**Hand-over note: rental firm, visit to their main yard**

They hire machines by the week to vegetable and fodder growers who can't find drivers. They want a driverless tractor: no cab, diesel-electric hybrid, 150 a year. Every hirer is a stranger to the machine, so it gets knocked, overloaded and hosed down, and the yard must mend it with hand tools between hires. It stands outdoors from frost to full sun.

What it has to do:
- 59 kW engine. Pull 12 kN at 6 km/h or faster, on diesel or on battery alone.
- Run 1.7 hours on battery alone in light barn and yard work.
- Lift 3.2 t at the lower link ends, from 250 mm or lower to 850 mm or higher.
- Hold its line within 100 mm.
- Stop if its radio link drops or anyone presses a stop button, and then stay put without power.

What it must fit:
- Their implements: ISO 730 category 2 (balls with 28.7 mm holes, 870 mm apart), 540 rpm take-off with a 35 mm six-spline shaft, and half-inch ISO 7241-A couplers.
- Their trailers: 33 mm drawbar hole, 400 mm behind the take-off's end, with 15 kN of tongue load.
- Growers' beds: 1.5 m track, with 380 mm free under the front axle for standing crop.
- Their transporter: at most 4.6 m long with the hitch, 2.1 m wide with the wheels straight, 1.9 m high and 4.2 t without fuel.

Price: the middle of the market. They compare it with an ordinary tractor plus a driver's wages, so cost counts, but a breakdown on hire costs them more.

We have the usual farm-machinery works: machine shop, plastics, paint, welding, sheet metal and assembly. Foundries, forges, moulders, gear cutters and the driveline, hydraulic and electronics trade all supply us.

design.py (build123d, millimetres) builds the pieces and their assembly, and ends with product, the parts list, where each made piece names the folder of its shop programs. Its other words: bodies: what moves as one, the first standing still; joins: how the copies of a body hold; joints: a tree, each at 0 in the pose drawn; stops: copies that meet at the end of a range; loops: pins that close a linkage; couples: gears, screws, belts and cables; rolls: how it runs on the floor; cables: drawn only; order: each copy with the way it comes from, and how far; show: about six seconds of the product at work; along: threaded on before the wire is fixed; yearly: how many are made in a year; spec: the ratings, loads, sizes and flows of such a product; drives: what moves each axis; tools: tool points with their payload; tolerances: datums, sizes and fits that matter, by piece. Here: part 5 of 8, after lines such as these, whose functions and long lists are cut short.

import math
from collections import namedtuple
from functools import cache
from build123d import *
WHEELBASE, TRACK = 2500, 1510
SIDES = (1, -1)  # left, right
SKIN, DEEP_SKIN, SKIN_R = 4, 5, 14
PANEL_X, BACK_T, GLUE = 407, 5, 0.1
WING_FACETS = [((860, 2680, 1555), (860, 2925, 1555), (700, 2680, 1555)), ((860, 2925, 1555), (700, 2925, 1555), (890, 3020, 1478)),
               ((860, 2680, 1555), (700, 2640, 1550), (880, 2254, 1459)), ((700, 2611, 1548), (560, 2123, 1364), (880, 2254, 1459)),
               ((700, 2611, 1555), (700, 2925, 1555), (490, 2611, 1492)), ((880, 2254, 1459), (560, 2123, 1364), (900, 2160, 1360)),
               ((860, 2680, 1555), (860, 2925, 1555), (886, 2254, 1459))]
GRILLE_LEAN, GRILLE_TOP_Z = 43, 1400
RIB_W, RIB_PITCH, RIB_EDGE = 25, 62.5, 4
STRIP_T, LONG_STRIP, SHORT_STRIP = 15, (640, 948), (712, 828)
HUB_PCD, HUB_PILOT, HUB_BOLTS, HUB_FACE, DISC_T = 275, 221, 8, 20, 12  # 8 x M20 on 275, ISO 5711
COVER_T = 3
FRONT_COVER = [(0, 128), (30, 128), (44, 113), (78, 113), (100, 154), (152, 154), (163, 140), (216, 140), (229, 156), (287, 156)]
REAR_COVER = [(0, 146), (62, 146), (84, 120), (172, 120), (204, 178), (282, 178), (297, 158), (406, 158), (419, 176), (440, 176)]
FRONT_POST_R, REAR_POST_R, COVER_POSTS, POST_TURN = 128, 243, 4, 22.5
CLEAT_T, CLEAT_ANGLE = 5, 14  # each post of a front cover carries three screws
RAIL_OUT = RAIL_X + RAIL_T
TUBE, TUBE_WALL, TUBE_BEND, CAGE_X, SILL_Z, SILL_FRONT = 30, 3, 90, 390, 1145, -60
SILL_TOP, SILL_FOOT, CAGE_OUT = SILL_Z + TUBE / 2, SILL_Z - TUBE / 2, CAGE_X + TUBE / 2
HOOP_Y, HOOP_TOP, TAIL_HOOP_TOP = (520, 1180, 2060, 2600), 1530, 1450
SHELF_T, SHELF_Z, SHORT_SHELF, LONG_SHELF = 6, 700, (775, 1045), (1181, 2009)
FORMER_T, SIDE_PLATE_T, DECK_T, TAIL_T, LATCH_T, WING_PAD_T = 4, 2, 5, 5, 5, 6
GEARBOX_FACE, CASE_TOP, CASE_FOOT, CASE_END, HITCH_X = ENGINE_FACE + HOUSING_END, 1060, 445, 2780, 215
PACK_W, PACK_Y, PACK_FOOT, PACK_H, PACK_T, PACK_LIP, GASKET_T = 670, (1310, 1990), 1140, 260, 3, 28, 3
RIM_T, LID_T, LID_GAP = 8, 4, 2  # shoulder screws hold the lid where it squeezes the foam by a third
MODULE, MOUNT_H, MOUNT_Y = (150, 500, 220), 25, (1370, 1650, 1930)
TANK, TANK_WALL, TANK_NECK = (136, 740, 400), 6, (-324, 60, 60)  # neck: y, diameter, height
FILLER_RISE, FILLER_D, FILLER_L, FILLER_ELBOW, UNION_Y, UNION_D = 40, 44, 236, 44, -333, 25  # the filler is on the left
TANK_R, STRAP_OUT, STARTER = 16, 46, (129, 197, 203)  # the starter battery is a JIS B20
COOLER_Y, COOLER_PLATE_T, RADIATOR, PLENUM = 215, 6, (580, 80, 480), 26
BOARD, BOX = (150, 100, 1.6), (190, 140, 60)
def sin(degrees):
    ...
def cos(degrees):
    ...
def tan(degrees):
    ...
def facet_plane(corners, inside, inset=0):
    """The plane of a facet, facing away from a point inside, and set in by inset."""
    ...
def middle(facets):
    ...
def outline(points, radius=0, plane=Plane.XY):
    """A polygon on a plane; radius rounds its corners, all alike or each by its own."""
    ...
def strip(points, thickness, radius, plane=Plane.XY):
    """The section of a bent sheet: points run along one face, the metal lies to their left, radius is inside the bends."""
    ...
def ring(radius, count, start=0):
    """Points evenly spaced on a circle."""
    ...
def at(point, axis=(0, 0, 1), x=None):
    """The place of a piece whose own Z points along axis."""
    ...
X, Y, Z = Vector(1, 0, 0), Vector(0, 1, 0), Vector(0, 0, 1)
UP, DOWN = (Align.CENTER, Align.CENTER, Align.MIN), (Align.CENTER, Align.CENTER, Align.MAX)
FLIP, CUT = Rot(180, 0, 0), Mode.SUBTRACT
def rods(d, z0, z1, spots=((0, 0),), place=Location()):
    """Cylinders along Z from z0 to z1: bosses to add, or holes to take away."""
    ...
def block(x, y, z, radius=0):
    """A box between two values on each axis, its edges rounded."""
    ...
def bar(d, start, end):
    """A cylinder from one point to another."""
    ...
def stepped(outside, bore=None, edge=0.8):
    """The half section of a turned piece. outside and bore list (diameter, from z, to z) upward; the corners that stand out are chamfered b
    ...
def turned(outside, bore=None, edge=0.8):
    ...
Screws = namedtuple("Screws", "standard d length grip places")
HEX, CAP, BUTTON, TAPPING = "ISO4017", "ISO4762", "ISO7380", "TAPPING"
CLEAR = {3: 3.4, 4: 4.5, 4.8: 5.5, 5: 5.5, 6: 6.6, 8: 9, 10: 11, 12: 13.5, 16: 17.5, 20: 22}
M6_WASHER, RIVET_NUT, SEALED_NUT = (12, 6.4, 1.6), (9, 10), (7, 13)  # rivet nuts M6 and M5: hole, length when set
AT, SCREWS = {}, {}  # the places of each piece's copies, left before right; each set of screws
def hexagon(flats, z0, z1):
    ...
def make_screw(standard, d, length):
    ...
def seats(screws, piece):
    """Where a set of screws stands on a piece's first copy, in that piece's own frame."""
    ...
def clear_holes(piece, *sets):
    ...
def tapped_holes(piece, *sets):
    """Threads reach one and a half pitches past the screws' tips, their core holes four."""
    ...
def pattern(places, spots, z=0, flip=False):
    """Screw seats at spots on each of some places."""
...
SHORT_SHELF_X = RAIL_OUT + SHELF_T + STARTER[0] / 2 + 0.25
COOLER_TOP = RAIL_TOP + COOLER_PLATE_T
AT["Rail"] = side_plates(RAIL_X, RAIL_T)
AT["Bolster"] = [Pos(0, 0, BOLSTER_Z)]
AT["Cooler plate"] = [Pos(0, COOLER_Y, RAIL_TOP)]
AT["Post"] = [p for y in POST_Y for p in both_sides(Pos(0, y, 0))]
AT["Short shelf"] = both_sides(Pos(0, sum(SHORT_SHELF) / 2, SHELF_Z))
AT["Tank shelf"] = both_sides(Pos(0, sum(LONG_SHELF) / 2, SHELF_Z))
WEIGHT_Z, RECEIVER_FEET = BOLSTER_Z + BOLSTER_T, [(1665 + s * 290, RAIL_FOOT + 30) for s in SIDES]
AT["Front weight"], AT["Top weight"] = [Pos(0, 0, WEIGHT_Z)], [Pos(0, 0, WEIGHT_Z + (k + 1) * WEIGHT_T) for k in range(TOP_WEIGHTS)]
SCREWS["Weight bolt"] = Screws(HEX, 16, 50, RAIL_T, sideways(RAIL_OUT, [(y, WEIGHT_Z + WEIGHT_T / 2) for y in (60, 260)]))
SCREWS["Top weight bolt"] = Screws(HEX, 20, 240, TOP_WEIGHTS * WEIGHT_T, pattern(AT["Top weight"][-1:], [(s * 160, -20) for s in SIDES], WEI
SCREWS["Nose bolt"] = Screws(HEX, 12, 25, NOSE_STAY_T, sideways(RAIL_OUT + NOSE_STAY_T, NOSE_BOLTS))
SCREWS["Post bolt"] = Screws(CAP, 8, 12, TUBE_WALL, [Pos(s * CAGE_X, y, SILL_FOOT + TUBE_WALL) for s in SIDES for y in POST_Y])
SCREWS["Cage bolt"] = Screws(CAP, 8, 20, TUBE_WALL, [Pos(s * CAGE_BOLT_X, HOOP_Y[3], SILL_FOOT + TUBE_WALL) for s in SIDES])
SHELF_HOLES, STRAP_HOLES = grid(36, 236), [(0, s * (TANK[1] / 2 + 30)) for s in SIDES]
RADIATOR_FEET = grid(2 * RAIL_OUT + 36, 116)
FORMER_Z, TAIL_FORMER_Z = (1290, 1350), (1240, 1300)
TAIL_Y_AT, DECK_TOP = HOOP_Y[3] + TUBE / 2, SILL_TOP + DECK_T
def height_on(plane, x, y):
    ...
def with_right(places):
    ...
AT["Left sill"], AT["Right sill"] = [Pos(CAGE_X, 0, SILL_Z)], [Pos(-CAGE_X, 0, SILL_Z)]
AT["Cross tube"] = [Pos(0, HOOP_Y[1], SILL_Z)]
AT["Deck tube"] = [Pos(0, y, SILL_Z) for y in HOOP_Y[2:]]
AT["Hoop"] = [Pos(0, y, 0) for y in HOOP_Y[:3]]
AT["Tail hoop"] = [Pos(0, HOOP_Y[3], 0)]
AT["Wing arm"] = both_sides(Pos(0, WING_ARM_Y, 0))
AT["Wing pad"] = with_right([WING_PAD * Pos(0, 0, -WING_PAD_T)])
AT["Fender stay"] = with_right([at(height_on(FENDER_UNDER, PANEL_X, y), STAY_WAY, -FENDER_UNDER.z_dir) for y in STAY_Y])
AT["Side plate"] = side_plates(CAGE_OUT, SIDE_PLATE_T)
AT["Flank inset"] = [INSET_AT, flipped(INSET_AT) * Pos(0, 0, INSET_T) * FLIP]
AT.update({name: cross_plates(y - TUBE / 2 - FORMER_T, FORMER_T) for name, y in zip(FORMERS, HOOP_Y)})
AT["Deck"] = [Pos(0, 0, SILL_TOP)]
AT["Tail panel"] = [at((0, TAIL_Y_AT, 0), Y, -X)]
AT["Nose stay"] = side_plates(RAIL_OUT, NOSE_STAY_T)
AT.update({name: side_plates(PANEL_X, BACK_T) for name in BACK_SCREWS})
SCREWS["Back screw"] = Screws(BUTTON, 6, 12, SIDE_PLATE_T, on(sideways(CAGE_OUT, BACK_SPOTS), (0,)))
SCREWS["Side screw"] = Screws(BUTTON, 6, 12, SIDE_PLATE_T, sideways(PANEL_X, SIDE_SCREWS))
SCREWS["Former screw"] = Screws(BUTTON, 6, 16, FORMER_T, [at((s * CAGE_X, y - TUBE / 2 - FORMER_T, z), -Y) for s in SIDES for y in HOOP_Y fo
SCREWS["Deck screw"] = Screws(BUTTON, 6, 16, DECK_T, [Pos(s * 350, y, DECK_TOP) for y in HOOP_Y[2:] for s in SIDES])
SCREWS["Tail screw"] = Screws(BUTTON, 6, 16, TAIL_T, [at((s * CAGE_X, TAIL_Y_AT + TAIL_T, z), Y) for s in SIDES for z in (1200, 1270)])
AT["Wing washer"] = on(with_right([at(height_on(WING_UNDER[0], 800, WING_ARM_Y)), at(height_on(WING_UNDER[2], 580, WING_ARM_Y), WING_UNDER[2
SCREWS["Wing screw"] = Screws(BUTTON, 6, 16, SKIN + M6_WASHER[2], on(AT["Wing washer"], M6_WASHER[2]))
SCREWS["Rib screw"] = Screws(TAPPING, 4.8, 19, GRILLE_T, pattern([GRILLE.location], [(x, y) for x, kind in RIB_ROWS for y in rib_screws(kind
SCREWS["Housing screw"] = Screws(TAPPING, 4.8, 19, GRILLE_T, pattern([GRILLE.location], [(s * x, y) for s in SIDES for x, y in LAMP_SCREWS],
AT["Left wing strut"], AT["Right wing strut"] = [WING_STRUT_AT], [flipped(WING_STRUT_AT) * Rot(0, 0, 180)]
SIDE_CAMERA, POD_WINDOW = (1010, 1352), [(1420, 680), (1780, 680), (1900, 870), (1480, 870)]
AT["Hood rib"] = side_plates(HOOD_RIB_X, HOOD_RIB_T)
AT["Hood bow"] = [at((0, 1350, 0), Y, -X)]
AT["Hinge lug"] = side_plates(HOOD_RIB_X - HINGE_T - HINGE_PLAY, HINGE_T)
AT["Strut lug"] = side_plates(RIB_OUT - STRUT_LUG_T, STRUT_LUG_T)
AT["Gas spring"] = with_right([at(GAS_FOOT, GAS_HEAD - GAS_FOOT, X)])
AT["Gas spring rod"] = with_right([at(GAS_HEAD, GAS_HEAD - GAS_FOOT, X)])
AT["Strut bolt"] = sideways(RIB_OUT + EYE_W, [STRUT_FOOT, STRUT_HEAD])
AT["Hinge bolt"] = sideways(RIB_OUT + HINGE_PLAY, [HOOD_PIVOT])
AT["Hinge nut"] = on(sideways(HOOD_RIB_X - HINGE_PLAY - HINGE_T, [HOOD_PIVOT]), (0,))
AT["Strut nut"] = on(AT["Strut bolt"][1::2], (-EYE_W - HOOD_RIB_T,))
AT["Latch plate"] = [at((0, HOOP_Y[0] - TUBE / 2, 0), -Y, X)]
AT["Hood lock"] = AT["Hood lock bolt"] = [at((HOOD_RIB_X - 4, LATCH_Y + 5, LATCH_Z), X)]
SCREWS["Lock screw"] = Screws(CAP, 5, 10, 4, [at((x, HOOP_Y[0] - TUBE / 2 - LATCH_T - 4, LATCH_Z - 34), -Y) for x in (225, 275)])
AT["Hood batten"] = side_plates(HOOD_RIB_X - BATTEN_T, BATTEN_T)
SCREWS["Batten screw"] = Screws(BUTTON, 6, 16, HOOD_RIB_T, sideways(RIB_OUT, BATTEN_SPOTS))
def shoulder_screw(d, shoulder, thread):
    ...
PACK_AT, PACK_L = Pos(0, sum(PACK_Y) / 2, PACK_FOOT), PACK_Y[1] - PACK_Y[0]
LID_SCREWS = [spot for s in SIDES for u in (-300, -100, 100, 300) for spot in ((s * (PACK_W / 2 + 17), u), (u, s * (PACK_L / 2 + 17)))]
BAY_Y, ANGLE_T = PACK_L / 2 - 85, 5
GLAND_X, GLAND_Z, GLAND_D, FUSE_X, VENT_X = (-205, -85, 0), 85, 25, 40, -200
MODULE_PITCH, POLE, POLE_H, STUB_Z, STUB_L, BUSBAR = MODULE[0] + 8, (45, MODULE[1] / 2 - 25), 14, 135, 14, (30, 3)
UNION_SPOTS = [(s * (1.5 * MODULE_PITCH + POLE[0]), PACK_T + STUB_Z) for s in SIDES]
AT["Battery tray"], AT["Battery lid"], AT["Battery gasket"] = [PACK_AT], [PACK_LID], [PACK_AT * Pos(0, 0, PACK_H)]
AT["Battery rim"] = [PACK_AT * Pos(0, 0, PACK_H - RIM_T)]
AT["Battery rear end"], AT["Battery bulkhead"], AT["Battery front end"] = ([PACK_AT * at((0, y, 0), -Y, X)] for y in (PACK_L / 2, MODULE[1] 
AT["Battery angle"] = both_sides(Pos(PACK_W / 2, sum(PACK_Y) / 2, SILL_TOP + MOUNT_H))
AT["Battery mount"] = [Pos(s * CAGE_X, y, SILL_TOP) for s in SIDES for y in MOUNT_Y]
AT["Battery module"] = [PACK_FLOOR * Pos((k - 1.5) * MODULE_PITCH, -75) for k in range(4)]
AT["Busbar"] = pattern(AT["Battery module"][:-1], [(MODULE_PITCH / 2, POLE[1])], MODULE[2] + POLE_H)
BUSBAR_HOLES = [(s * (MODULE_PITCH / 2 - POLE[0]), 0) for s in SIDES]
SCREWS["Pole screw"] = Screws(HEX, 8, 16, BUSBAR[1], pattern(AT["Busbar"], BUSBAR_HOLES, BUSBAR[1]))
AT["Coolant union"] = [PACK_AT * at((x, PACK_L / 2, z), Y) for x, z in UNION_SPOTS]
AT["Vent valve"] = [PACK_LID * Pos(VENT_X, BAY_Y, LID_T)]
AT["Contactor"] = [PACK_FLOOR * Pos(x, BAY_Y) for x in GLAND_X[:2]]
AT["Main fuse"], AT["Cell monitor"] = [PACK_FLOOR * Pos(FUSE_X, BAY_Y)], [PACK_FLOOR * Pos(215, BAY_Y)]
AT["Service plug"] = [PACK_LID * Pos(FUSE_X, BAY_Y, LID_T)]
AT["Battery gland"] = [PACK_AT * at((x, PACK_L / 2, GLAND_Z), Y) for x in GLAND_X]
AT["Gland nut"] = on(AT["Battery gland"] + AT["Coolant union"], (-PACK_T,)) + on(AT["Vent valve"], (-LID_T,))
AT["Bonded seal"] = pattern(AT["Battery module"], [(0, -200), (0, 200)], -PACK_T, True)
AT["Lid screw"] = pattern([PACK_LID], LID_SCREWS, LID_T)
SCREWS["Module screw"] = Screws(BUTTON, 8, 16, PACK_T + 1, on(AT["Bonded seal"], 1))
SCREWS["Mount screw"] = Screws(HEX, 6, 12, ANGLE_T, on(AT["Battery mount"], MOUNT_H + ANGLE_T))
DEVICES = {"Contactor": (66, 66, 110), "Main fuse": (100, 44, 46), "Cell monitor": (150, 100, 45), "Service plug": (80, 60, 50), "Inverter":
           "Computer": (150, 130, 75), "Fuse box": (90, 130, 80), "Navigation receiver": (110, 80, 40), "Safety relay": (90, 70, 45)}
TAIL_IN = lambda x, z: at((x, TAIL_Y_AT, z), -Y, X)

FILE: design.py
AT["Inverter"], AT["Converter"] = [Pos(-145, 2180, DECK_TOP)], [Pos(145, 2180, DECK_TOP)]
AT["Computer"], AT["Fuse box"] = [Pos(50, 2490, DECK_TOP)], [Pos(222, 2510, DECK_TOP)]
AT["Control box"] = [Pos(-170, 2495, DECK_TOP)]
AT["Navigation receiver"], AT["Safety relay"] = [TAIL_IN(110, 1345) * Rot(0, 0, 180)], [TAIL_IN(-150, 1345) * Rot(0, 0, 180)]
FOOT_T, FOOT_W, SOCKET_L = 4, 16, 14
# Sockets on each unit: in front, behind, on top
SOCKETS = {"Contactor": (0, 1, 2), "Main fuse": (0, 0, 2), "Cell monitor": (0, 0, 4), "Service plug": (0, 0, 0), "Inverter": (0, 6, 4), "Converter": (0, 3, 1),
           "Computer": (4, 3, 0), "Fuse box": (3, 0, 9), "Navigation receiver": (0, 3, 0), "Safety relay": (0, 3, 0)}


def feet(name):
    w, l, _ = DEVICES[name]
    return grid(w + FOOT_W, l - 30) if w > 200 else [(s * (w + FOOT_W) / 2, 0) for s in SIDES]


def foot_screws(*names):
    return [seat for name in names for seat in pattern(AT[name], feet(name), FOOT_T)]


SCREWS["Bay screw"] = Screws(CAP, 5, 12, FOOT_T, foot_screws("Contactor", "Main fuse", "Cell monitor"))
SCREWS["Plug screw"] = Screws(CAP, 5, 12, FOOT_T, foot_screws("Service plug"))
SCREWS["Unit screw"] = Screws(CAP, 5, 10, FOOT_T, foot_screws("Inverter", "Converter", "Computer", "Fuse box"))
SCREWS["Tail unit screw"] = Screws(CAP, 5, 10, FOOT_T, foot_screws("Navigation receiver", "Safety relay"))


def under(screws):
    return on(SCREWS[screws].places, -SCREWS[screws].grip)


# Thin walls take rivet nuts: each with the tube that it sits in
SILLS, HOOPS = ["Left sill-1", "Right sill-1"], ["Hoop-1", "Hoop-2", "Hoop-3", "Tail hoop-1"]
RIVET_NUTS = [
    *((p, SILLS[p.position.X < 0] if p.position.Z < SILL_TOP + 1 else HOOPS[0]) for p in under("Side screw") + AT["Battery mount"]),
    *((p, HOOPS[k // len(FORMER_Z) % len(HOOPS)]) for k, p in enumerate(under("Former screw"))), *((p, HOOPS[-1]) for p in under("Tail screw")),
    *((p, f"Deck tube-{k // 2 + 1}") for k, p in enumerate(under("Deck screw"))), *((p, f"Wing arm-{k // 3 + 1}") for k, p in enumerate(under("Wing screw")) if k % 3 < 2),
]
AT["Back nut"] = under("Back screw") + under("Batten screw")
AT["Rivet nut"], AT["Sealed nut"] = [p for p, _ in RIVET_NUTS], under("Bay screw") + under("Plug screw")


def sockets(name):
    """The mouths of a unit's sockets, evenly spaced, their Z outward."""
    (w, l, h), (front, rear, top) = DEVICES[name], SOCKETS[name]
    row = lambda count, size=w: [(k + 0.5) * size / count - size / 2 for k in range(count)]
    z, rows = GLAND_Z - PACK_T if name == "Contactor" else h / 2, 3 if top > 4 else 1
    posts = [at((s * 14, 0, -SOCKET_L), -Z) for s in SIDES] * (name == "Service plug")
    return posts + [at((x, s * (l / 2 + SOCKET_L), z), s * Y) for s, count in ((-1, front), (1, rear)) for x in row(count)] + [Pos(x, y, h + SOCKET_L) for y in row(rows, l) for x in row(top // rows)]


def device(name, fins=0):
    w, l, h = DEVICES[name]
    with BuildPart() as unit:
        with BuildSketch():
            RectangleRounded(w + 2 * FOOT_W, l, 5)
        extrude(amount=FOOT_T)
        with BuildSketch():
            RectangleRounded(w, l, 8)
        extrude(amount=h)
        if fins:
            with Locations((0, 0, h)), GridLocations(w / (fins + 1), 0, fins, 1):
                Box(8, l, 20, mode=CUT)
        add([shell for mouth in sockets(name) for shell in rods(18, -SOCKET_L - 4, 0, place=mouth)])
        add(rods(CLEAR[5], 0, FOOT_T, feet(name)), mode=CUT)
    return unit.part


def make_contactor():
    return device("Contactor")


def make_main_fuse():
    return device("Main fuse")


def make_cell_monitor():
    return device("Cell monitor")


def make_service_plug():
    return device("Service plug")


def make_inverter():
    return device("Inverter")


def make_converter():
    return device("Converter", 12)


def make_computer():
    return device("Computer", 8)


def make_fuse_box():
    return device("Fuse box")


def make_navigation_receiver():
    return device("Navigation receiver")


def make_safety_relay():
    return device("Safety relay")


def nut_holes(piece, screws):
    return [hole for seat in seats(screws, piece) for hole in rods(SEALED_NUT[0], 0, -SEALED_NUT[1], place=seat)]


@cache
def make_battery_tray():
    w, top = PACK_W / 2, PACK_H - RIM_T
    with BuildPart() as tray:
        extrude(strip([(-w, top), (-w, 0), (w, 0), (w, top)], PACK_T, 4, Plane.XZ), PACK_L / 2, both=True)
        add(clear_holes("Battery tray", "Module screw") + nut_holes("Battery tray", "Bay screw"), mode=CUT)
    return tray.part


def battery_wall(top, glands=()):
    half = PACK_W / 2 - PACK_T
    with BuildPart() as wall:
        with BuildSketch():
            add(outline([(-half, PACK_T), (half, PACK_T), (half, top), (-half, top)], [4.2, 4.2, 0, 0]))
            for spot in glands:
                with Locations(spot):
                    Circle(GLAND_D / 2 + 0.25, mode=CUT)
        extrude(amount=PACK_T)
    return wall.part


def make_battery_rear_end():
    return battery_wall(PACK_H - RIM_T, [(x, GLAND_Z) for x in GLAND_X] + UNION_SPOTS)


def make_battery_front_end():
    return battery_wall(PACK_H - RIM_T)


def make_battery_bulkhead():
    """With the front end, it carries the floor under the ends of the modules."""
    return battery_wall(120)


def lid_sheet(hole):
    with BuildSketch() as sheet:
        RectangleRounded(PACK_W + 2 * PACK_LIP, PACK_L + 2 * PACK_LIP, 10)
        with Locations(*LID_SCREWS):
            Circle(hole / 2, mode=CUT)
    return sheet.sketch


def pack_mouth():
    with BuildSketch() as mouth:
        RectangleRounded(PACK_W - 2 * PACK_T, PACK_L - 2 * PACK_T, 6)
    return mouth.sketch


def make_battery_rim():
    """One unbroken face for the gasket; the screws stand outside it."""
    with BuildPart() as rim_plate:
        extrude(lid_sheet(5) - pack_mouth(), RIM_T)
    return rim_plate.part


def make_battery_gasket():
    with BuildPart() as gasket:
        with BuildSketch():
            RectangleRounded(PACK_W + 22, PACK_L + 22, 20)
            add(pack_mouth(), mode=CUT)
        extrude(amount=GASKET_T)
    return gasket.part


def make_battery_lid():
    with BuildPart() as lid:
        extrude(lid_sheet(CLEAR[6]), LID_T)
        add(nut_holes("Battery lid", "Plug screw") + rods(56, 0, LID_T, [(FUSE_X, BAY_Y)]) + rods(GLAND_D + 0.5, 0, LID_T, [(VENT_X, BAY_Y)]), mode=CUT)
    return lid.part


def make_lid_screw():
    return shoulder_screw(6, LID_T + LID_GAP, 5)


def make_sealed_nut():
    d, length = SEALED_NUT
    with BuildPart() as nut:
        revolve(stepped([(d, -length, 0)], edge=0.4), Axis.Z)  # its bulge is left off
        add(rods(5, 3 - length, 0), mode=CUT)
    return nut.part


def make_bonded_seal():
    return washer(14, 8.7, 1)


def make_battery_angle():
    with BuildPart() as angle:
        extrude(outline([(0, 0), (65, 0), (65, ANGLE_T), (ANGLE_T, ANGLE_T), (ANGLE_T, 50), (0, 50)], plane=Plane.XZ), 310, both=True)
        add(rods(CLEAR[6], 0, ANGLE_T, [(CAGE_X - PACK_W / 2, y - sum(PACK_Y) / 2) for y in MOUNT_Y]), mode=CUT)
    return angle.part


@cache
def rubber_mount():
    with BuildPart() as mount:
        add(rods(6, -10, 0) + rods(25, 0, MOUNT_H))
        add(rods(6, MOUNT_H - 10, MOUNT_H), mode=CUT)
    return mount.part


def make_battery_mount():
    """A steel cup closes round the rubber: it stops the pack after 6 mm, and holds it if the bond fails."""
    with BuildPart() as mount:
        add([rubber_mount(), turned([(28, 0, MOUNT_H - 6)], [(24, 0, MOUNT_H - 6)], 0)])
    return mount.part


POLE_SPOTS = [(s * POLE[0], POLE[1]) for s in SIDES]


def make_busbar():
    """90 mm2 of copper, 2.2 A/mm2 at the peak; its sleeve isn't drawn"""
    with BuildPart() as link:
        with BuildSketch():
            SlotCenterPoint((0, 0), BUSBAR_HOLES[0], BUSBAR[0])
            with Locations(*BUSBAR_HOLES):
                Circle(CLEAR[8] / 2, mode=CUT)
        extrude(amount=BUSBAR[1])
    return link.part


@cache
def make_battery_module():
    """Two stubs lead to the cold plate inside it."""
    w, l, h = MODULE
    with BuildPart() as module:
        Box(w, l, h, align=UP)
        with Locations((0, 0, h / 2)), GridLocations(w, 38, 2, 12):
            Box(4, 3, h, mode=CUT)
        add(rods(18, h, h + POLE_H, POLE_SPOTS) + [bar(12, (x, l / 2, STUB_Z), (x, l / 2 + STUB_L, STUB_Z)) for x, _ in POLE_SPOTS])
        add(tapped_holes("Battery module", "Module screw") + rods(8, h + POLE_H - 16, h + POLE_H, POLE_SPOTS), mode=CUT)
    return module.part


def wall_fitting(bodies, bore):
    """An M25 fitting for the battery's case."""
    with BuildPart() as fitting:
        add([*rods(GLAND_D, -10, 0), hexagon(30, 0, 6), *bodies])
        add(rods(bore, -40, 24), mode=CUT)
    return fitting.part


def make_battery_gland():
    return wall_fitting(rods(27, 6, 24), 14.6)


def make_coolant_union():
    return wall_fitting(rods(14, 6, 24) + rods(12, -24, -10), 9)


def make_vent_valve():
    return wall_fitting(rods(44, 6, 27), 20)


# ================================================================ control box and sensors
BOARD_HOLES, STANDOFF_H, BOX_T = grid(BOARD[0] - 10, BOARD[1] - 10) + [(0, s * 26) for s in SIDES], 8, 2
BOX_AT = AT["Control box"][0]
BOX_FEET = [(s * (BOX[0] / 2 + 14), 0) for s in SIDES]
AT["Board standoff"] = pattern([BOX_AT], BOARD_HOLES)
AT["Control board"] = [BOX_AT * Pos(0, 0, STANDOFF_H)]
AT["Box end"] = [BOX_AT * at((0, -BOX[1] / 2 + BOX_T + 2, 0), -Y, X), BOX_AT * at((0, BOX[1] / 2 - BOX_T - 2, 0), Y, -X)]
SCREWS["Board screw"] = Screws(CAP, 3, 6, BOARD[2], pattern(AT["Control board"], BOARD_HOLES, BOARD[2]))
SCREWS["Box screw"] = Screws(CAP, 5, 8, BOX_T, pattern([BOX_AT], BOX_FEET, BOX_T))
BOX_PORTS, HEADER_Y = [(x, 38) for x in (-48, -24, 0, 24, 48)], 38
AT["Grommet"] = pattern(AT["Box end"], BOX_PORTS, BOX_T)
DECK_HOLES, DECK_SLOT = [(-145, 2365), (145, 2365)], (244, 74)
AT["Edge grommet"] = pattern([Pos(0, 0, DECK_TOP)], DECK_HOLES)
STOP_FACET = facet_plane(WING_FACETS[1], middle(WING_FACETS))
STOP_AT = at(height_on(STOP_FACET, 800, 2982), STOP_FACET.z_dir)
TAIL_OUT = lambda x, z: at((x, TAIL_Y_AT + TAIL_T, z), Y)
FRONT_CAMERA = GRILLE.location * Pos(0, up_grille(1384))
AT["Stop button"] = with_right([STOP_AT]) + [TAIL_OUT(s * 352, 1290) for s in SIDES] + [CHEEK_STOP]
AT["Hood release"], AT["Hood release nut"] = [CHEEK_RELEASE], on([CHEEK_RELEASE], (-SKIN,))
AT["Stop button nut"] = [p * Pos(0, 0, -(TAIL_T if k in (2, 3) else SKIN)) * FLIP for k, p in enumerate(AT["Stop button"])]
VALVE_Y, CAMERA_TILT, CAMERA_BRACKET_T, CAMERA_FEET, CAMERA_LEAD = 2700, 20, 3, (1255, 1295), TAIL_OUT(0, 1353)
VALVE_BACK = VALVE_Y + 45
CAMERA_KNEE = Vector(VALVE_BACK + 50, 1335)
REAR_CAMERA = at((0, CAMERA_KNEE.X, CAMERA_KNEE.Y), (0, cos(CAMERA_TILT), -sin(CAMERA_TILT))) * Pos(0, -42, CAMERA_BRACKET_T)
AT["Camera"], AT["Camera bracket"] = sideways(PANEL_X, [SIDE_CAMERA]) + [REAR_CAMERA], [Location()]
SCREWS["Camera bracket screw"] = Screws(CAP, 6, 12, CAMERA_BRACKET_T, [at((-12, VALVE_BACK + CAMERA_BRACKET_T, z), Y) for z in CAMERA_FEET])
AT["Camera nut"] = [p * Pos(0, 0, -(SIDE_PLATE_T if k < 2 else CAMERA_BRACKET_T)) * FLIP for k, p in enumerate(AT["Camera"])]
AT["Front camera"] = [FRONT_CAMERA]
SCREWS["Camera screw"] = Screws(CAP, 4, 10, GRILLE_T, pattern([FRONT_CAMERA], [(s * 62, 0) for s in SIDES], -GRILLE_T, True))
AT["Tail lamp"] = [TAIL_OUT(s * 270, 1345) for s in SIDES]
AT["Tail lamp nut"] = on(AT["Tail lamp"], (-TAIL_T,))
AT["Antenna"] = ANTENNA_SEATS
AT["Ground plane"] = on(ANTENNA_SEATS, (-SKIN,))
AT["Antenna nut"] = on(ANTENNA_SEATS, (-SKIN - 2,))
TAPPED.update({"Battery module": ["Module screw"], "Front camera": ["Camera screw"], "Valve block": ["Camera bracket screw"]})


@cache
def make_deck():
    with BuildPart() as deck:
        with BuildSketch():
            with Locations((0, sum(HOOP_Y[2:]) / 2)):
                RectangleRounded(2 * CAGE_X - TUBE - 16, HOOP_Y[3] - HOOP_Y[2] + TUBE - 2, 8)
            with Locations(*DECK_HOLES):
                SlotOverall(*DECK_SLOT, mode=CUT)
            with Locations(*((s * 120, HOOP_Y[3] + 14) for s in SIDES)):
                SlotOverall(60, 30, rotation=90, mode=CUT)
            with Locations(*(tuple(p.position)[:2] for p in AT["Board standoff"])):
                Circle(1.5, mode=CUT)
        extrude(amount=DECK_T)
        add(clear_holes("Deck", "Deck screw") + tapped_holes("Deck", "Unit screw", "Box screw"), mode=CUT)
    return deck.part


@cache
def make_tail_panel():
    own = lambda places: [tuple((AT["Tail panel"][0].inverse() * p).position)[:2] for p in places]
    with BuildPart() as panel:
        with BuildSketch():
            add(outline([(-CAGE_OUT, SILL_TOP + 16), (CAGE_OUT, SILL_TOP + 16), (CAGE_OUT, 1340), (350, 1400), (-350, 1400), (-CAGE_OUT, 1340)], 8))
            for places, d in ((AT["Stop button"][2:4], 22.5), ([CAMERA_LEAD], 16.5), (AT["Tail lamp"], 16.5)):
                with Locations(*own(places)):
                    Circle(d / 2, mode=CUT)
        extrude(amount=TAIL_T)
        add(clear_holes("Tail panel", "Tail screw") + tapped_holes("Tail panel", "Tail unit screw"), mode=CUT)
    return panel.part


def make_control_box():
    w, lip = BOX[0] / 2, BOX[0] / 2 + 24
    with BuildPart() as hat:
        extrude(strip([(-lip, 0), (-w + BOX_T, 0), (-w + BOX_T, BOX[2] - BOX_T), (w - BOX_T, BOX[2] - BOX_T), (w - BOX_T, 0), (lip, 0)], BOX_T, 3, Plane.XZ), BOX[1] / 2, both=True)
        add(clear_holes("Control box", "Box screw"), mode=CUT)
    return hat.part


def make_box_end():
    w, h = BOX[0] / 2 - BOX_T, BOX[2] - BOX_T
    with BuildPart() as end:
        with BuildSketch():
            add(outline([(-w, 0), (w, 0), (w, h), (-w, h)], [0, 0, 3.5, 3.5]))
            with Locations(*BOX_PORTS):
                Circle(6, mode=CUT)
        extrude(amount=BOX_T)
    return end.part


def make_grommet():
    return turned([(13, -BOX_T - 3, -BOX_T), (12.2, -BOX_T, 0), (17, 0, 3)], [(6.4, -BOX_T - 3, 3)], 0.5)


def make_edge_grommet():
    length, width = DECK_SLOT
    with BuildPart() as trim:
        for grow, z0, z1 in ((2, -DECK_T - 2, -DECK_T), (0.2, -DECK_T, 0), (10, 0, 2)):
            with BuildSketch(Plane.XY.offset(z0)):
                SlotOverall(length + grow, width + grow)
                SlotOverall(length - 4, width - 4, mode=CUT)
            extrude(amount=z1 - z0)
    return trim.part


def make_control_board():
    with BuildPart() as board:
        with BuildSketch():
            Rectangle(*BOARD[:2])
            with Locations(*BOARD_HOLES):
                Circle(1.6, mode=CUT)
        extrude(amount=BOARD[2])
    return board.part


def make_board_standoff():
    with BuildPart() as post:
        add([hexagon(5.5, 0, STANDOFF_H), *rods(3, -5, 0)])
        add(rods(3, STANDOFF_H - 6, STANDOFF_H), mode=CUT)
    return post.part


def panel_nut(d, flats, height):
    with BuildPart() as nut:
        add(hexagon(flats, 0, height))
        Hole(d / 2)
    return nut.part


def make_gland_nut():
    return panel_nut(GLAND_D, 30, 4)


def make_stop_button():
    with BuildPart() as button:
        revolve(outline([(0, -34), (11, -34), (11, 0), (15, 0), (15, 10), (20, 12), (20, 26), (0, 28)], [0, 0, 0, 0, 0, 0, 6, 0], Plane.XZ), Axis.Z)
    return button.part


def make_stop_button_nut():
    return panel_nut(22, 27, 6)


def make_hood_release():
    """A pull knob with a key lock; its cable draws the hood's bolt without power."""
    with BuildPart() as knob:
        revolve(outline([(0, -24), (8, -24), (8, 0), (12, 0), (12, 4), (6, 4), (6, 16), (15, 18), (15, 28), (0, 28)], [0] * 8 + [4, 0], Plane.XZ), Axis.Z)
    return knob.part


def make_hood_release_nut():
    return panel_nut(16, 22, 5)

def make_camera_bracket():
    """It holds the rear camera above and behind the valves, tilted down to the hitch."""
    foot = CAMERA_KNEE + Vector(sin(CAMERA_TILT), cos(CAMERA_TILT)) * 70
    with BuildPart() as bracket:
        extrude(strip([foot, CAMERA_KNEE, (VALVE_BACK, CAMERA_KNEE.Y), (VALVE_BACK, CAMERA_FEET[0] - 12)], CAMERA_BRACKET_T, 3, Plane.YZ), 22, both=True)
        add(clear_holes("Camera bracket", "Camera bracket screw") + rods(16.5, 1, -CAMERA_BRACKET_T - 1, place=REAR_CAMERA), mode=CUT)
    return bracket.part


def make_camera():
    with BuildPart() as camera:
        add([block((-22, 22), (-20, 20), (0, 24)), *rods(16, -18, 0), *rods(26, 24, 30)])
        with Locations((0, 0, 24)):
            Sphere(10)
    return camera.part


def make_camera_nut():
    return panel_nut(16, 22, 5)


def make_tail_lamp():
    with BuildPart() as lamp:
        with BuildSketch():
            SlotOverall(120, 36)
        extrude(amount=18)
        fillet(lamp.faces().sort_by(Axis.Z)[-1].edges(), 6)
        add(rods(16, -14, 0))
    return lamp.part


def make_tail_lamp_nut():
    return panel_nut(16, 22, 5)


@cache
def make_front_camera():
    """A three-lens stereo camera on a wedge, so that it looks level; its lenses stand forward between the ribs."""
    level = Rot(-GRILLE_LEAN, 0, 0).inverse()
    with BuildPart() as camera:
        add(level * block((-100, 100), (-17, 17), (-30, 140), 4))
        add([level * lens for lens in rods(24, 136, 146, [(s * 78, 0) for s in SIDES] + [(0, 0)])])
        split(bisect_by=Plane.XY, keep=Keep.TOP)
        add(tapped_holes("Front camera", "Camera screw"), mode=CUT)
    return camera.part


def make_ground_plane():
    return washer(100, 16.5, 2)


def make_antenna_nut():
    return panel_nut(15.88, 24, 10)


def make_speed_sensor():
    with BuildPart() as sensor:
        add(rods(16, -SENSOR_L, 0) + [hexagon(22, 0, 10)] + rods(14, 10, 22))
    return sensor.part


# ================================================================ cooling, fuel, air and hydraulics
RADIATOR_Z = COOLER_TOP + MOUNT_H
FAN_AT = at((0, COOLER_Y + RADIATOR[1] / 2, RADIATOR_Z + RADIATOR[2] / 2), Y)
COOLER = (500, 36, 150)
SHELF_AT = [Pos(s * SHORT_SHELF_X, sum(SHORT_SHELF) / 2, SHELF_TOP) for s in SIDES]
SUCTION_AT, TANK_VENT_AT, PAD_GAP = (0, 14), (0, -12), 7
RECEIVER_AT, RECEIVER_D, RECEIVER_L, RECEIVER_MID = at((RAIL_OUT, sum(y for y, _ in RECEIVER_FEET) / 2, RECEIVER_FEET[0][1]), X), 144, 670, (-80, 75)
AT["Radiator"] = [Pos(0, COOLER_Y, RADIATOR_Z)]
RADIATOR_TOP, STAY_END, STAY_HOLES, RADIATOR_STAY_T = RADIATOR_Z + RADIATOR[2], 408, (-20, 20), 5
STAY_MOUNT = Pos(0, STAY_END, RADIATOR_TOP - MOUNT_H)
AT["Radiator mount"] = pattern(AT["Cooler plate"], RADIATOR_FEET, COOLER_PLATE_T) + [STAY_MOUNT]
AT["Radiator stay"] = [Pos(0, COOLER_Y, RADIATOR_TOP)]
AT["Fan shroud"], AT["Fan"] = [FAN_AT], on([FAN_AT], PLENUM)
AT["Oil cooler"], AT["Electronics cooler"] = ([at((0, COOLER_Y - RADIATOR[1] / 2, z), -Y, X)] for z in (1110, 1290))
AT["Fuel tank"], AT["Tank strap"] = TANK_AT, [p * Pos(s * STRAP_OUT, 0) for s, p in zip(SIDES, TANK_AT)]
AT["Filler head"], AT["Filler cap"], AT["Filler neck"] = TANK_HEADS[:1], TANK_HEADS[1:], [FILLER_AT]
AT["Tank union"] = pattern(TANK_AT, [(0, UNION_Y)])
AT["Air unit"], AT["Starter battery"], AT["Battery clamp"] = SHELF_AT[:1], SHELF_AT[1:], SHELF_AT[1:]
AT["Strap pad"] = [seat for name, (_, length, height) in (("Tank strap", TANK), ("Battery clamp", STARTER)) for seat in pattern(AT[name], [(0, s * (length / 2 - 40)) for s in SIDES], height + PAD_GAP)]
AT["Air receiver"], AT["Silencer"], AT["Air cleaner"] = [RECEIVER_AT], [SILENCER_AT], [AIR_CLEANER_AT]
AT["Pump"], AT["Oil filter"] = [at((195, 2160, 975), X)], [at((-195, 2095, 975), -X)]
AT["Valve block"] = [Pos(0, VALVE_Y, CASE_TOP)]
AT["Brake chamber"] = sideways(HITCH_X, [(WHEELBASE - 100, 965)])
FAN_SCREWS, FLANGE_SCREWS = grid(500, 420), [(s * 48, 0) for s in SIDES]
SCREWS["Radiator screw"] = Screws(HEX, 6, 12, 5, pattern(AT["Radiator"], RADIATOR_FEET, 5))
SCREWS["Stay screw"] = Screws(HEX, 6, 16, RADIATOR_STAY_T, pattern(AT["Radiator stay"], [(0, y) for y in STAY_HOLES], RADIATOR_STAY_T))
SCREWS["Stay end screw"] = Screws(HEX, 6, 12, RADIATOR_STAY_T, on([STAY_MOUNT], MOUNT_H + RADIATOR_STAY_T))
SCREWS["Fan screw"] = Screws(CAP, 6, 16, 4, pattern([FAN_AT], FAN_SCREWS, 4))
SCREWS["Cooler screw"] = Screws(CAP, 6, 16, 4, pattern(AT["Oil cooler"] + AT["Electronics cooler"], [(s * (COOLER[0] / 2 + 14), 0) for s in SIDES], 4))
SCREWS["Strap screw"] = Screws(HEX, 6, 10, 2, pattern(AT["Tank strap"], STRAP_HOLES, 2))
SCREWS["Air unit screw"] = Screws(CAP, 6, 12, 5, pattern(SHELF_AT[:1], SHELF_HOLES, 5))
SCREWS["Clamp screw"] = Screws(CAP, 6, 10, 2, pattern(SHELF_AT[1:], SHELF_HOLES, 2))
SCREWS["Receiver screw"] = Screws(CAP, 10, 25, 6, sideways(RAIL_OUT + 6, RECEIVER_FEET)[:2])
SCREWS["Silencer screw"] = Screws(HEX, 10, 25, 10, pattern([SILENCER_AT], FLANGE_SCREWS, 10))
SCREWS["Air cleaner screw"] = Screws(HEX, 8, 20, 6, pattern([AIR_CLEANER_AT], [(s * 100, 0) for s in SIDES], 6))
SCREWS["Pump screw"] = Screws(CAP, 10, 30, 12, pattern(AT["Pump"], [(s * 60, 0) for s in SIDES], 12))
SCREWS["Filter screw"] = Screws(CAP, 10, 30, 12, pattern(AT["Oil filter"], [(s * 60, 0) for s in SIDES], 12))
SCREWS["Valve screw"] = Screws(CAP, 10, 30, 12, pattern(AT["Valve block"], grid(290, 60), 12))
SCREWS["Chamber screw"] = Screws(HEX, 12, 30, 10, pattern(AT["Brake chamber"], FLANGE_SCREWS, 10))
TAPPED["Radiator"] = ["Fan screw", "Cooler screw", "Stay screw"]


@cache
def make_radiator():
    w, t, h = RADIATOR
    with BuildPart() as radiator:
        Box(w, t, h, align=UP)
        with Locations((0, 0, h / 2)), Locations(*((0, 0, z) for z in range(-190, 191, 20))):
            Box(w - 130, t, 8, mode=CUT)
        add([block((x - 14, x + 14), sorted((y + math.copysign(16, y), 0)), (0, 5)) for x, y in RADIATOR_FEET] + [bar(44, (s * 270, 0, z), (s * 270, t / 2 + 25, z)) for s, z in ((1, h - 90), (-1, 90))] + rods(50, h, h + 22, [(-200, 0)]))
        add(tapped_holes("Radiator", *TAPPED["Radiator"]) + clear_holes("Radiator", "Radiator screw"), mode=CUT)
    return radiator.part


def make_radiator_mount():
    return rubber_mount()


def make_radiator_stay():
    """It ties the radiator's top to a rubber mount on the cylinder head."""
    with BuildPart() as stay:
        with BuildSketch():
            SlotCenterPoint((0, (STAY_HOLES[0] + STAY_END - COOLER_Y) / 2), (0, STAY_HOLES[0]), 30)
        extrude(amount=RADIATOR_STAY_T)
        add(clear_holes("Radiator stay", "Stay screw", "Stay end screw"), mode=CUT)
    return stay.part


def make_fan_shroud():
    """Its plenum spreads the fan's suction over the whole core."""
    with BuildPart() as shroud:
        add([block((-260, 260), (-222, 222), (0, 4)).cut(*rods(70, 0, 4, [(270, -150), (-270, 150)])), block((-233, 233), (-222, 222), (0, PLENUM + 4)), *rods(436, PLENUM, PLENUM + 56)])
        add([block((-230, 230), (-219, 219), (0, PLENUM)), *rods(428, 0, PLENUM + 56)], mode=CUT)
        with Locations((0, 0, PLENUM + 50)), PolarLocations(130, 4, 45):
            Box(172, 14, 6, align=UP)
        with BuildSketch(Plane.XZ):  # finger guard
            with Locations(*((78 + 12 * k, PLENUM + 53) for k in range(12))):
                Rectangle(3, 4)
        revolve(axis=Axis.Z)
        add(rods(140, PLENUM + 44, PLENUM + 78))
        add(rods(12.1, PLENUM + 44, PLENUM + 60) + rods(18.1, PLENUM + 60, PLENUM + 66) + clear_holes("Fan shroud", "Fan screw"), mode=CUT)
    return shroud.part


def make_fan():
    with BuildPart() as fan:
        add(rods(130, 10, 43.8) + rods(12, 43, 60.1) + rods(18, 60.1, 65.9))
        with Locations((0, 0, 26)), PolarLocations(132, 7):
            Box(146, 70, 3, rotation=(24, 0, 0))
    return fan.part


def cooler():
    w, t, h = COOLER
    with BuildPart() as core:
        add([block((-w / 2, w / 2), (-h / 2, h / 2), (0, t)), block((-w / 2 - 26, w / 2 + 26), (-20, 20), (0, 4))])
        with GridLocations(0, 18, 1, 7):
            Box(w - 70, 7, 2 * t + 2, mode=CUT)
        add([bar(20, (s * (w / 2 - 5), -50, t / 2), (s * (w / 2 + 20), -50, t / 2)) for s in SIDES])
        add(rods(CLEAR[6], 0, 4, [(s * (w / 2 + 14), 0) for s in SIDES]), mode=CUT)
    return core.part


def make_oil_cooler():
    return cooler()


def make_electronics_cooler():
    """Its header tank is the loop's highest point, where it is filled and bled."""
    with BuildPart() as unit:
        add([cooler(), block((-200, -80), (COOLER[2] / 2 - 2, COOLER[2] / 2 + 70), (2, COOLER[1])), bar(30, (-140, COOLER[2] / 2, 19), (-140, COOLER[2] / 2 + 84, 19))])
    return unit.part


def tank_body(inset=0):
    w, l, h = TANK
    with BuildPart() as tank:
        add(block((inset - w / 2, w / 2 - inset), (inset - l / 2, l / 2 - inset), (inset, h - inset), TANK_R - inset))
        add(rods(TANK_NECK[1] - 2 * inset, h - 30, h + TANK_NECK[2], [(0, TANK_NECK[0])]))
        fillet(tank.edges(Select.NEW), 3 + inset)
    return tank.part


def make_fuel_tank():
    with BuildPart() as tank:
        add(tank_body())
        add([tank_body(TANK_WALL), *rods(UNION_D, 0, TANK_WALL + 1, [(0, UNION_Y)])], mode=CUT)
    return tank.part


def neck_plug():
    return rods(TANK_NECK[1] + 6, 0, 14) + rods(TANK_NECK[1] - 2 * TANK_WALL + 1, -25, 0)


def make_filler_cap():
    """A rubber plug in the right tank's neck, with the vent, the suction pipe and the level sender. A float shuts the vent when fuel reaches it."""
    with BuildPart() as cap:
        add(neck_plug() + rods(36, 14, 20, [TANK_VENT_AT]) + rods(20, -TANK_NECK[2], -25, [TANK_VENT_AT]) + rods(10, 20 - TANK[2] - TANK_NECK[2], 28, [SUCTION_AT]))
    return cap.part


def make_filler_head():
    """A rubber elbow in the left tank's neck, with a stub for the engine's return."""
    socket = TANK_HEADS[0].inverse() * FILLER_AT
    with BuildPart() as head:
        add(neck_plug() + rods(FILLER_D + 10, 0, FILLER_ELBOW) + rods(FILLER_D + 11, 0, 50, place=socket) + [bar(10, (0, 0, 26), (-44, 0, 26))])
        with Locations(socket):
            Sphere(FILLER_D / 2 + 7)
            Sphere(FILLER_D / 2 - 2, mode=CUT)
        add(rods(FILLER_D - 6, -25, FILLER_ELBOW) + rods(FILLER_D - 7, 0, 30, place=socket) + rods(FILLER_D - 0.6, 24, 50, place=socket) + [bar(6, (0, 0, 26), (-44, 0, 26))], mode=CUT)
    return head.part


def make_filler_neck():
    """It comes out through the left flank, and is drawn with its cap on."""
    with BuildPart() as neck:
        revolve(stepped([(FILLER_D, 24, FILLER_L), (62, FILLER_L, FILLER_L + 20)]), Axis.Z)
        add(block((-28, 28), (-5, 5), (FILLER_L + 10, FILLER_L + 32), 3))
        add(rods(FILLER_D - 4, 24, FILLER_L + 10), mode=CUT)
    return neck.part


def make_tank_union():
    return turned([(22, -40, -4), (32, -4, 0), (UNION_D + 0.6, 0, TANK_WALL + 2)], [(17, -40, TANK_WALL + 2)], 0.5)


def saddle(length, height, width, holes, radius):
    """A strap over a box, with two feet."""
    half, foot = length / 2, max(y for _, y in holes) + 12
    with BuildPart() as strap:
        extrude(strip([(-foot, 0), (-half, 0), (-half, height), (half, height), (half, 0), (foot, 0)], 2, radius, Plane.YZ), width / 2, both=True)
        add(rods(CLEAR[6], 0, 2, holes), mode=CUT)
    return strap.part


def make_tank_strap():
    return saddle(TANK[1], TANK[2] + PAD_GAP, 24, STRAP_HOLES, 3)


def make_starter_battery():
    w, l, h = STARTER
    with BuildPart() as battery:
        add([block((-w / 2, w / 2), (-l / 2, l / 2), (0, h), 9), *rods(18, h, h + 18, [(48, s * 70) for s in SIDES])])
    return battery.part


def make_battery_clamp():
    return saddle(STARTER[1], STARTER[2] + PAD_GAP, 60, SHELF_HOLES, 3)


def make_strap_pad():
    """Foam of 10, drawn as the strap squeezes it."""
    with BuildPart() as pad:
        Box(24, 40, PAD_GAP + 0.3, align=DOWN)
    return pad.part


def make_air_unit():
    """Compressor, dryer and the brake valve on one base."""
    with BuildPart() as unit:
        add([block((-58, 58), (-130, 130), (0, 5)), bar(90, (0, -100, 55), (0, 10, 55)), block((-30, 30), (-90, 0), (5, 30)), block((-32, 32), (-100, -40), (60, 165), 6)])
        add(rods(84, 5, 190, [(0, 62)]) + [block((-25, 25), (-30, 25), (90, 150))])
        add(clear_holes("Air unit", "Air unit screw"), mode=CUT)
    return unit.part


def make_air_receiver():
    """It hangs on the left rail, under the fuel tank."""
    r, half, (y, z) = RECEIVER_D / 2, RECEIVER_L / 2, RECEIVER_MID
    with BuildPart() as receiver:
        add([block((seat.position.X - 16, seat.position.X + 16), (y - 20, 16), (0, 6)) for seat in seats("Receiver screw", "Air receiver")])
        add(at((0, y, z), X) * Solid.revolve(outline([(0, -half), (r, -half), (r, half), (0, half)], [0, 25, 25, 0], Plane.XZ).face(), 360, Axis.Z))
        add([bar(20, (-half - 14, y, z + s * 30), (10 - half, y, z + s * 30)) for s in SIDES])
        add(clear_holes("Air receiver", "Receiver screw"), mode=CUT)
    return receiver.part


def make_silencer():
    """Can and tailpipe are lagged; the pipe runs straight down outside the right rail."""
    with BuildPart() as silencer:
        add([block((-62, 62), (-30, 30), (0, 10)), *rods(52, 0, 60), bar(116, (-140, 0, 104), (300, 0, 104)), bar(64, (-100, 0, 108), (-100, 650, 108))])
        add([bar(50, (-100, 0, 108), (-100, 650, 108)), *clear_holes("Silencer", "Silencer screw")], mode=CUT)
    return silencer.part

def make_air_cleaner():
    with BuildPart() as cleaner:
        add([block((-115, 115), (-25, 25), (0, 6)), block((-50, 50), (-25, 25), (6, 100)), bar(134, (-170, 17, 150), (205, 17, 150)), bar(56, (170, -70, 120), (170, 10, 120)), bar(70, (-120, 17, 150), (-120, 17, 270))])
        add(clear_holes("Air cleaner", "Air cleaner screw"), mode=CUT)
    return cleaner.part


def flanged(name, screws, bodies, thickness):
    with BuildPart() as unit:
        with BuildSketch():
            SlotOverall(2 * seats(screws, name)[0].position.X + 30, 50)
        extrude(amount=thickness)
        add(bodies)
        add(clear_holes(name, screws), mode=CUT)
    return unit.part


def make_pump():
    return flanged("Pump", "Pump screw", [block((-44, 44), (-55, 55), (0, 130), 12)], 12)


def make_oil_filter():
    return flanged("Oil filter", "Filter screw", rods(88, 0, 160), 12)


def make_brake_chamber():
    return flanged("Brake chamber", "Chamber screw", rods(50, 0, 50) + rods(150, 50, 180) + rods(162, 86, 98) + rods(162, 130, 142), 10)


COUPLERS = [(x, z) for x in (-45, 45) for z in (165, 220)]


def make_valve_block():
    """Sections for steering, hitch and two remotes, with half-inch ISO 7241-A couplers."""
    with BuildPart() as valves:
        add([block((-160, 160), (-45, 45), (0, 12))] + [block((x - 27, x + 27), (-45, 45), (0, 250), 3) for x in (-84, -28, 28, 84)] + [block((-100, 100), (-35, 35), (10, 240))])
        add([bar(38, (x, 40, z), (x, 105, z)) for x, z in COUPLERS] + rods(34, 248, 285, [(x, 0) for x in (-84, -28, 28, 84)]))
        add(clear_holes("Valve block", "Valve screw") + tapped_holes("Valve block", "Camera bracket screw"), mode=CUT)
    return valves.part


# ================================================================ places of the bodywork and the wheels
def rib_places(kind):
    return [at((x, 0, 0), X, Y) for x, k in RIB_ROWS if k == kind]


RIB_NAMES = ["Middle rib", "Inner low rib", "Inner tall rib", "Outer low rib", "Outer tall rib"]
PANELS = ["flank", "cheek", "front fender", "pod", "rear fender"]
LAMP_STEPS = [Pos(0, k * LAMP_PITCH * tan(GRILLE_LEAN), k * LAMP_PITCH) for k in (0, 1)]
AT.update({name: [Location()] for name in ["Top shell", "Nose frame"] + [f"{hand} {panel}" for hand in ("Left", "Right") for panel in PANELS]})
AT.update({name: rib_places(kind) for kind, name in enumerate(RIB_NAMES)})
AT["Nose shield"], AT["Grille plate"] = [SHIELD.location], [GRILLE.location]
AT["Long strip"] = [SHIELD.location * Pos(2 * k * RIB_PITCH, down_shield(sum(LONG_STRIP) / 2)) for k in range(-2, 3)]
AT["Short strip"] = [SHIELD.location * p * Pos(0, down_shield(sum(SHORT_STRIP) / 2)) for p in [Pos(k * RIB_PITCH, 0) for k in (-3, -1, 1, 3)] + [w * Pos(s * 39, 0) for s, w in zip(SIDES, WING_AT)]]
AT["Left lamp housing"] = AT["Right lamp housing"] = LAMP_STEPS
AT["Lamp"] = [step * at((s * LAMP_X, LAMP_BACK, LAMP_FLOOR + LAMP_Z), -Y) for s in SIDES for step in LAMP_STEPS]
AT["Lamp nut"] = on(AT["Lamp"], (-LAMP_WALL,))
AT["Front tyre"], AT["Rear tyre"] = ([at(p.position, X, -Z) for p in wheels] for wheels in (FRONT_WHEELS, REAR_WHEELS))
AT["Front rim"] = AT["Front wheel disc"] = AT["Front wheel cover"] = FRONT_WHEELS
AT["Rear rim"] = AT["Rear wheel disc"] = AT["Rear wheel cover"] = REAR_WHEELS
FRONT_POST_TOP, REAR_POST_TOP = FRONT_COVER[4][1] - COVER_T - CLEAT_T, REAR_COVER[4][1] - COVER_T
AT["Cover cleat"] = [p * Rot(0, 0, POST_TURN + 360 * k / COVER_POSTS) for p in on(FRONT_WHEELS, FRONT_POST_TOP) for k in range(COVER_POSTS)]
AT["Front standoff"], AT["Rear standoff"] = pattern(FRONT_WHEELS, FRONT_POSTS, HUB_FACE + DISC_T), pattern(REAR_WHEELS, REAR_POSTS, HUB_FACE + DISC_T)
SCREWS["Front wheel bolt"] = Screws(HEX, 20, 35, DISC_T, pattern(FRONT_WHEELS, ring(HUB_PCD / 2, HUB_BOLTS), HUB_FACE + DISC_T))
SCREWS["Rear wheel bolt"] = Screws(HEX, 20, 35, DISC_T, pattern(REAR_WHEELS, ring(HUB_PCD / 2, HUB_BOLTS), HUB_FACE + DISC_T))
SCREWS["Front cover screw"] = Screws(BUTTON, 8, 20, COVER_T + CLEAT_T, pattern(FRONT_WHEELS, FRONT_POSTS, FRONT_POST_TOP + CLEAT_T + COVER_T))
SCREWS["Cleat screw"] = Screws(BUTTON, 8, 12, COVER_T, pattern(AT["Cover cleat"], CLEAT_HOLES, CLEAT_T + COVER_T))
SCREWS["Rear cover screw"] = Screws(BUTTON, 8, 16, COVER_T, pattern(REAR_WHEELS, REAR_POSTS, REAR_POST_TOP + COVER_T))


def standoff(top):
    length = top - HUB_FACE - DISC_T
    with BuildPart() as post:
        add([hexagon(13, 0, length), *rods(8, -11, 0)])
        add(rods(8, length - 16, length), mode=CUT)
    return post.part


def make_front_standoff():
    return standoff(FRONT_POST_TOP)


def make_rear_standoff():
    return standoff(REAR_POST_TOP)


# ================================================================ assembly
def placed(name, piece):
    return [place * piece for place in AT[name]]


def screwed(name):
    return [place * make_screw(*SCREWS[name][:3]) for place in SCREWS[name].places]


if __name__ == "__main__":
    assembly = Compound(children=[
        *placed("Front differential", make_front_differential()),  # Front differential
        *placed("Front pinion", make_front_pinion()),  # Front pinion
        *placed("Front crown wheel", make_front_crown_wheel()),  # Front crown wheel
        *placed("Axle tube", make_axle_tube()),  # Axle tube
        *placed("Front half shaft", make_front_half_shaft()),  # Front half shaft
        *placed("Kingpin head", make_kingpin_head()),  # Kingpin head
        *placed("Kingpin", make_kingpin()),  # Kingpin
        *placed("Kingpin shaft", make_kingpin_shaft()),  # Kingpin shaft
        *placed("Kingpin gear", make_kingpin_gear()),  # Kingpin gear
        *placed("Top pin", make_top_pin()),  # Top pin
        *placed("Knuckle", make_knuckle()),  # Knuckle
        *placed("Top arm", make_top_arm()),  # Top arm
        *placed("Arm post", make_arm_post()),  # Arm post
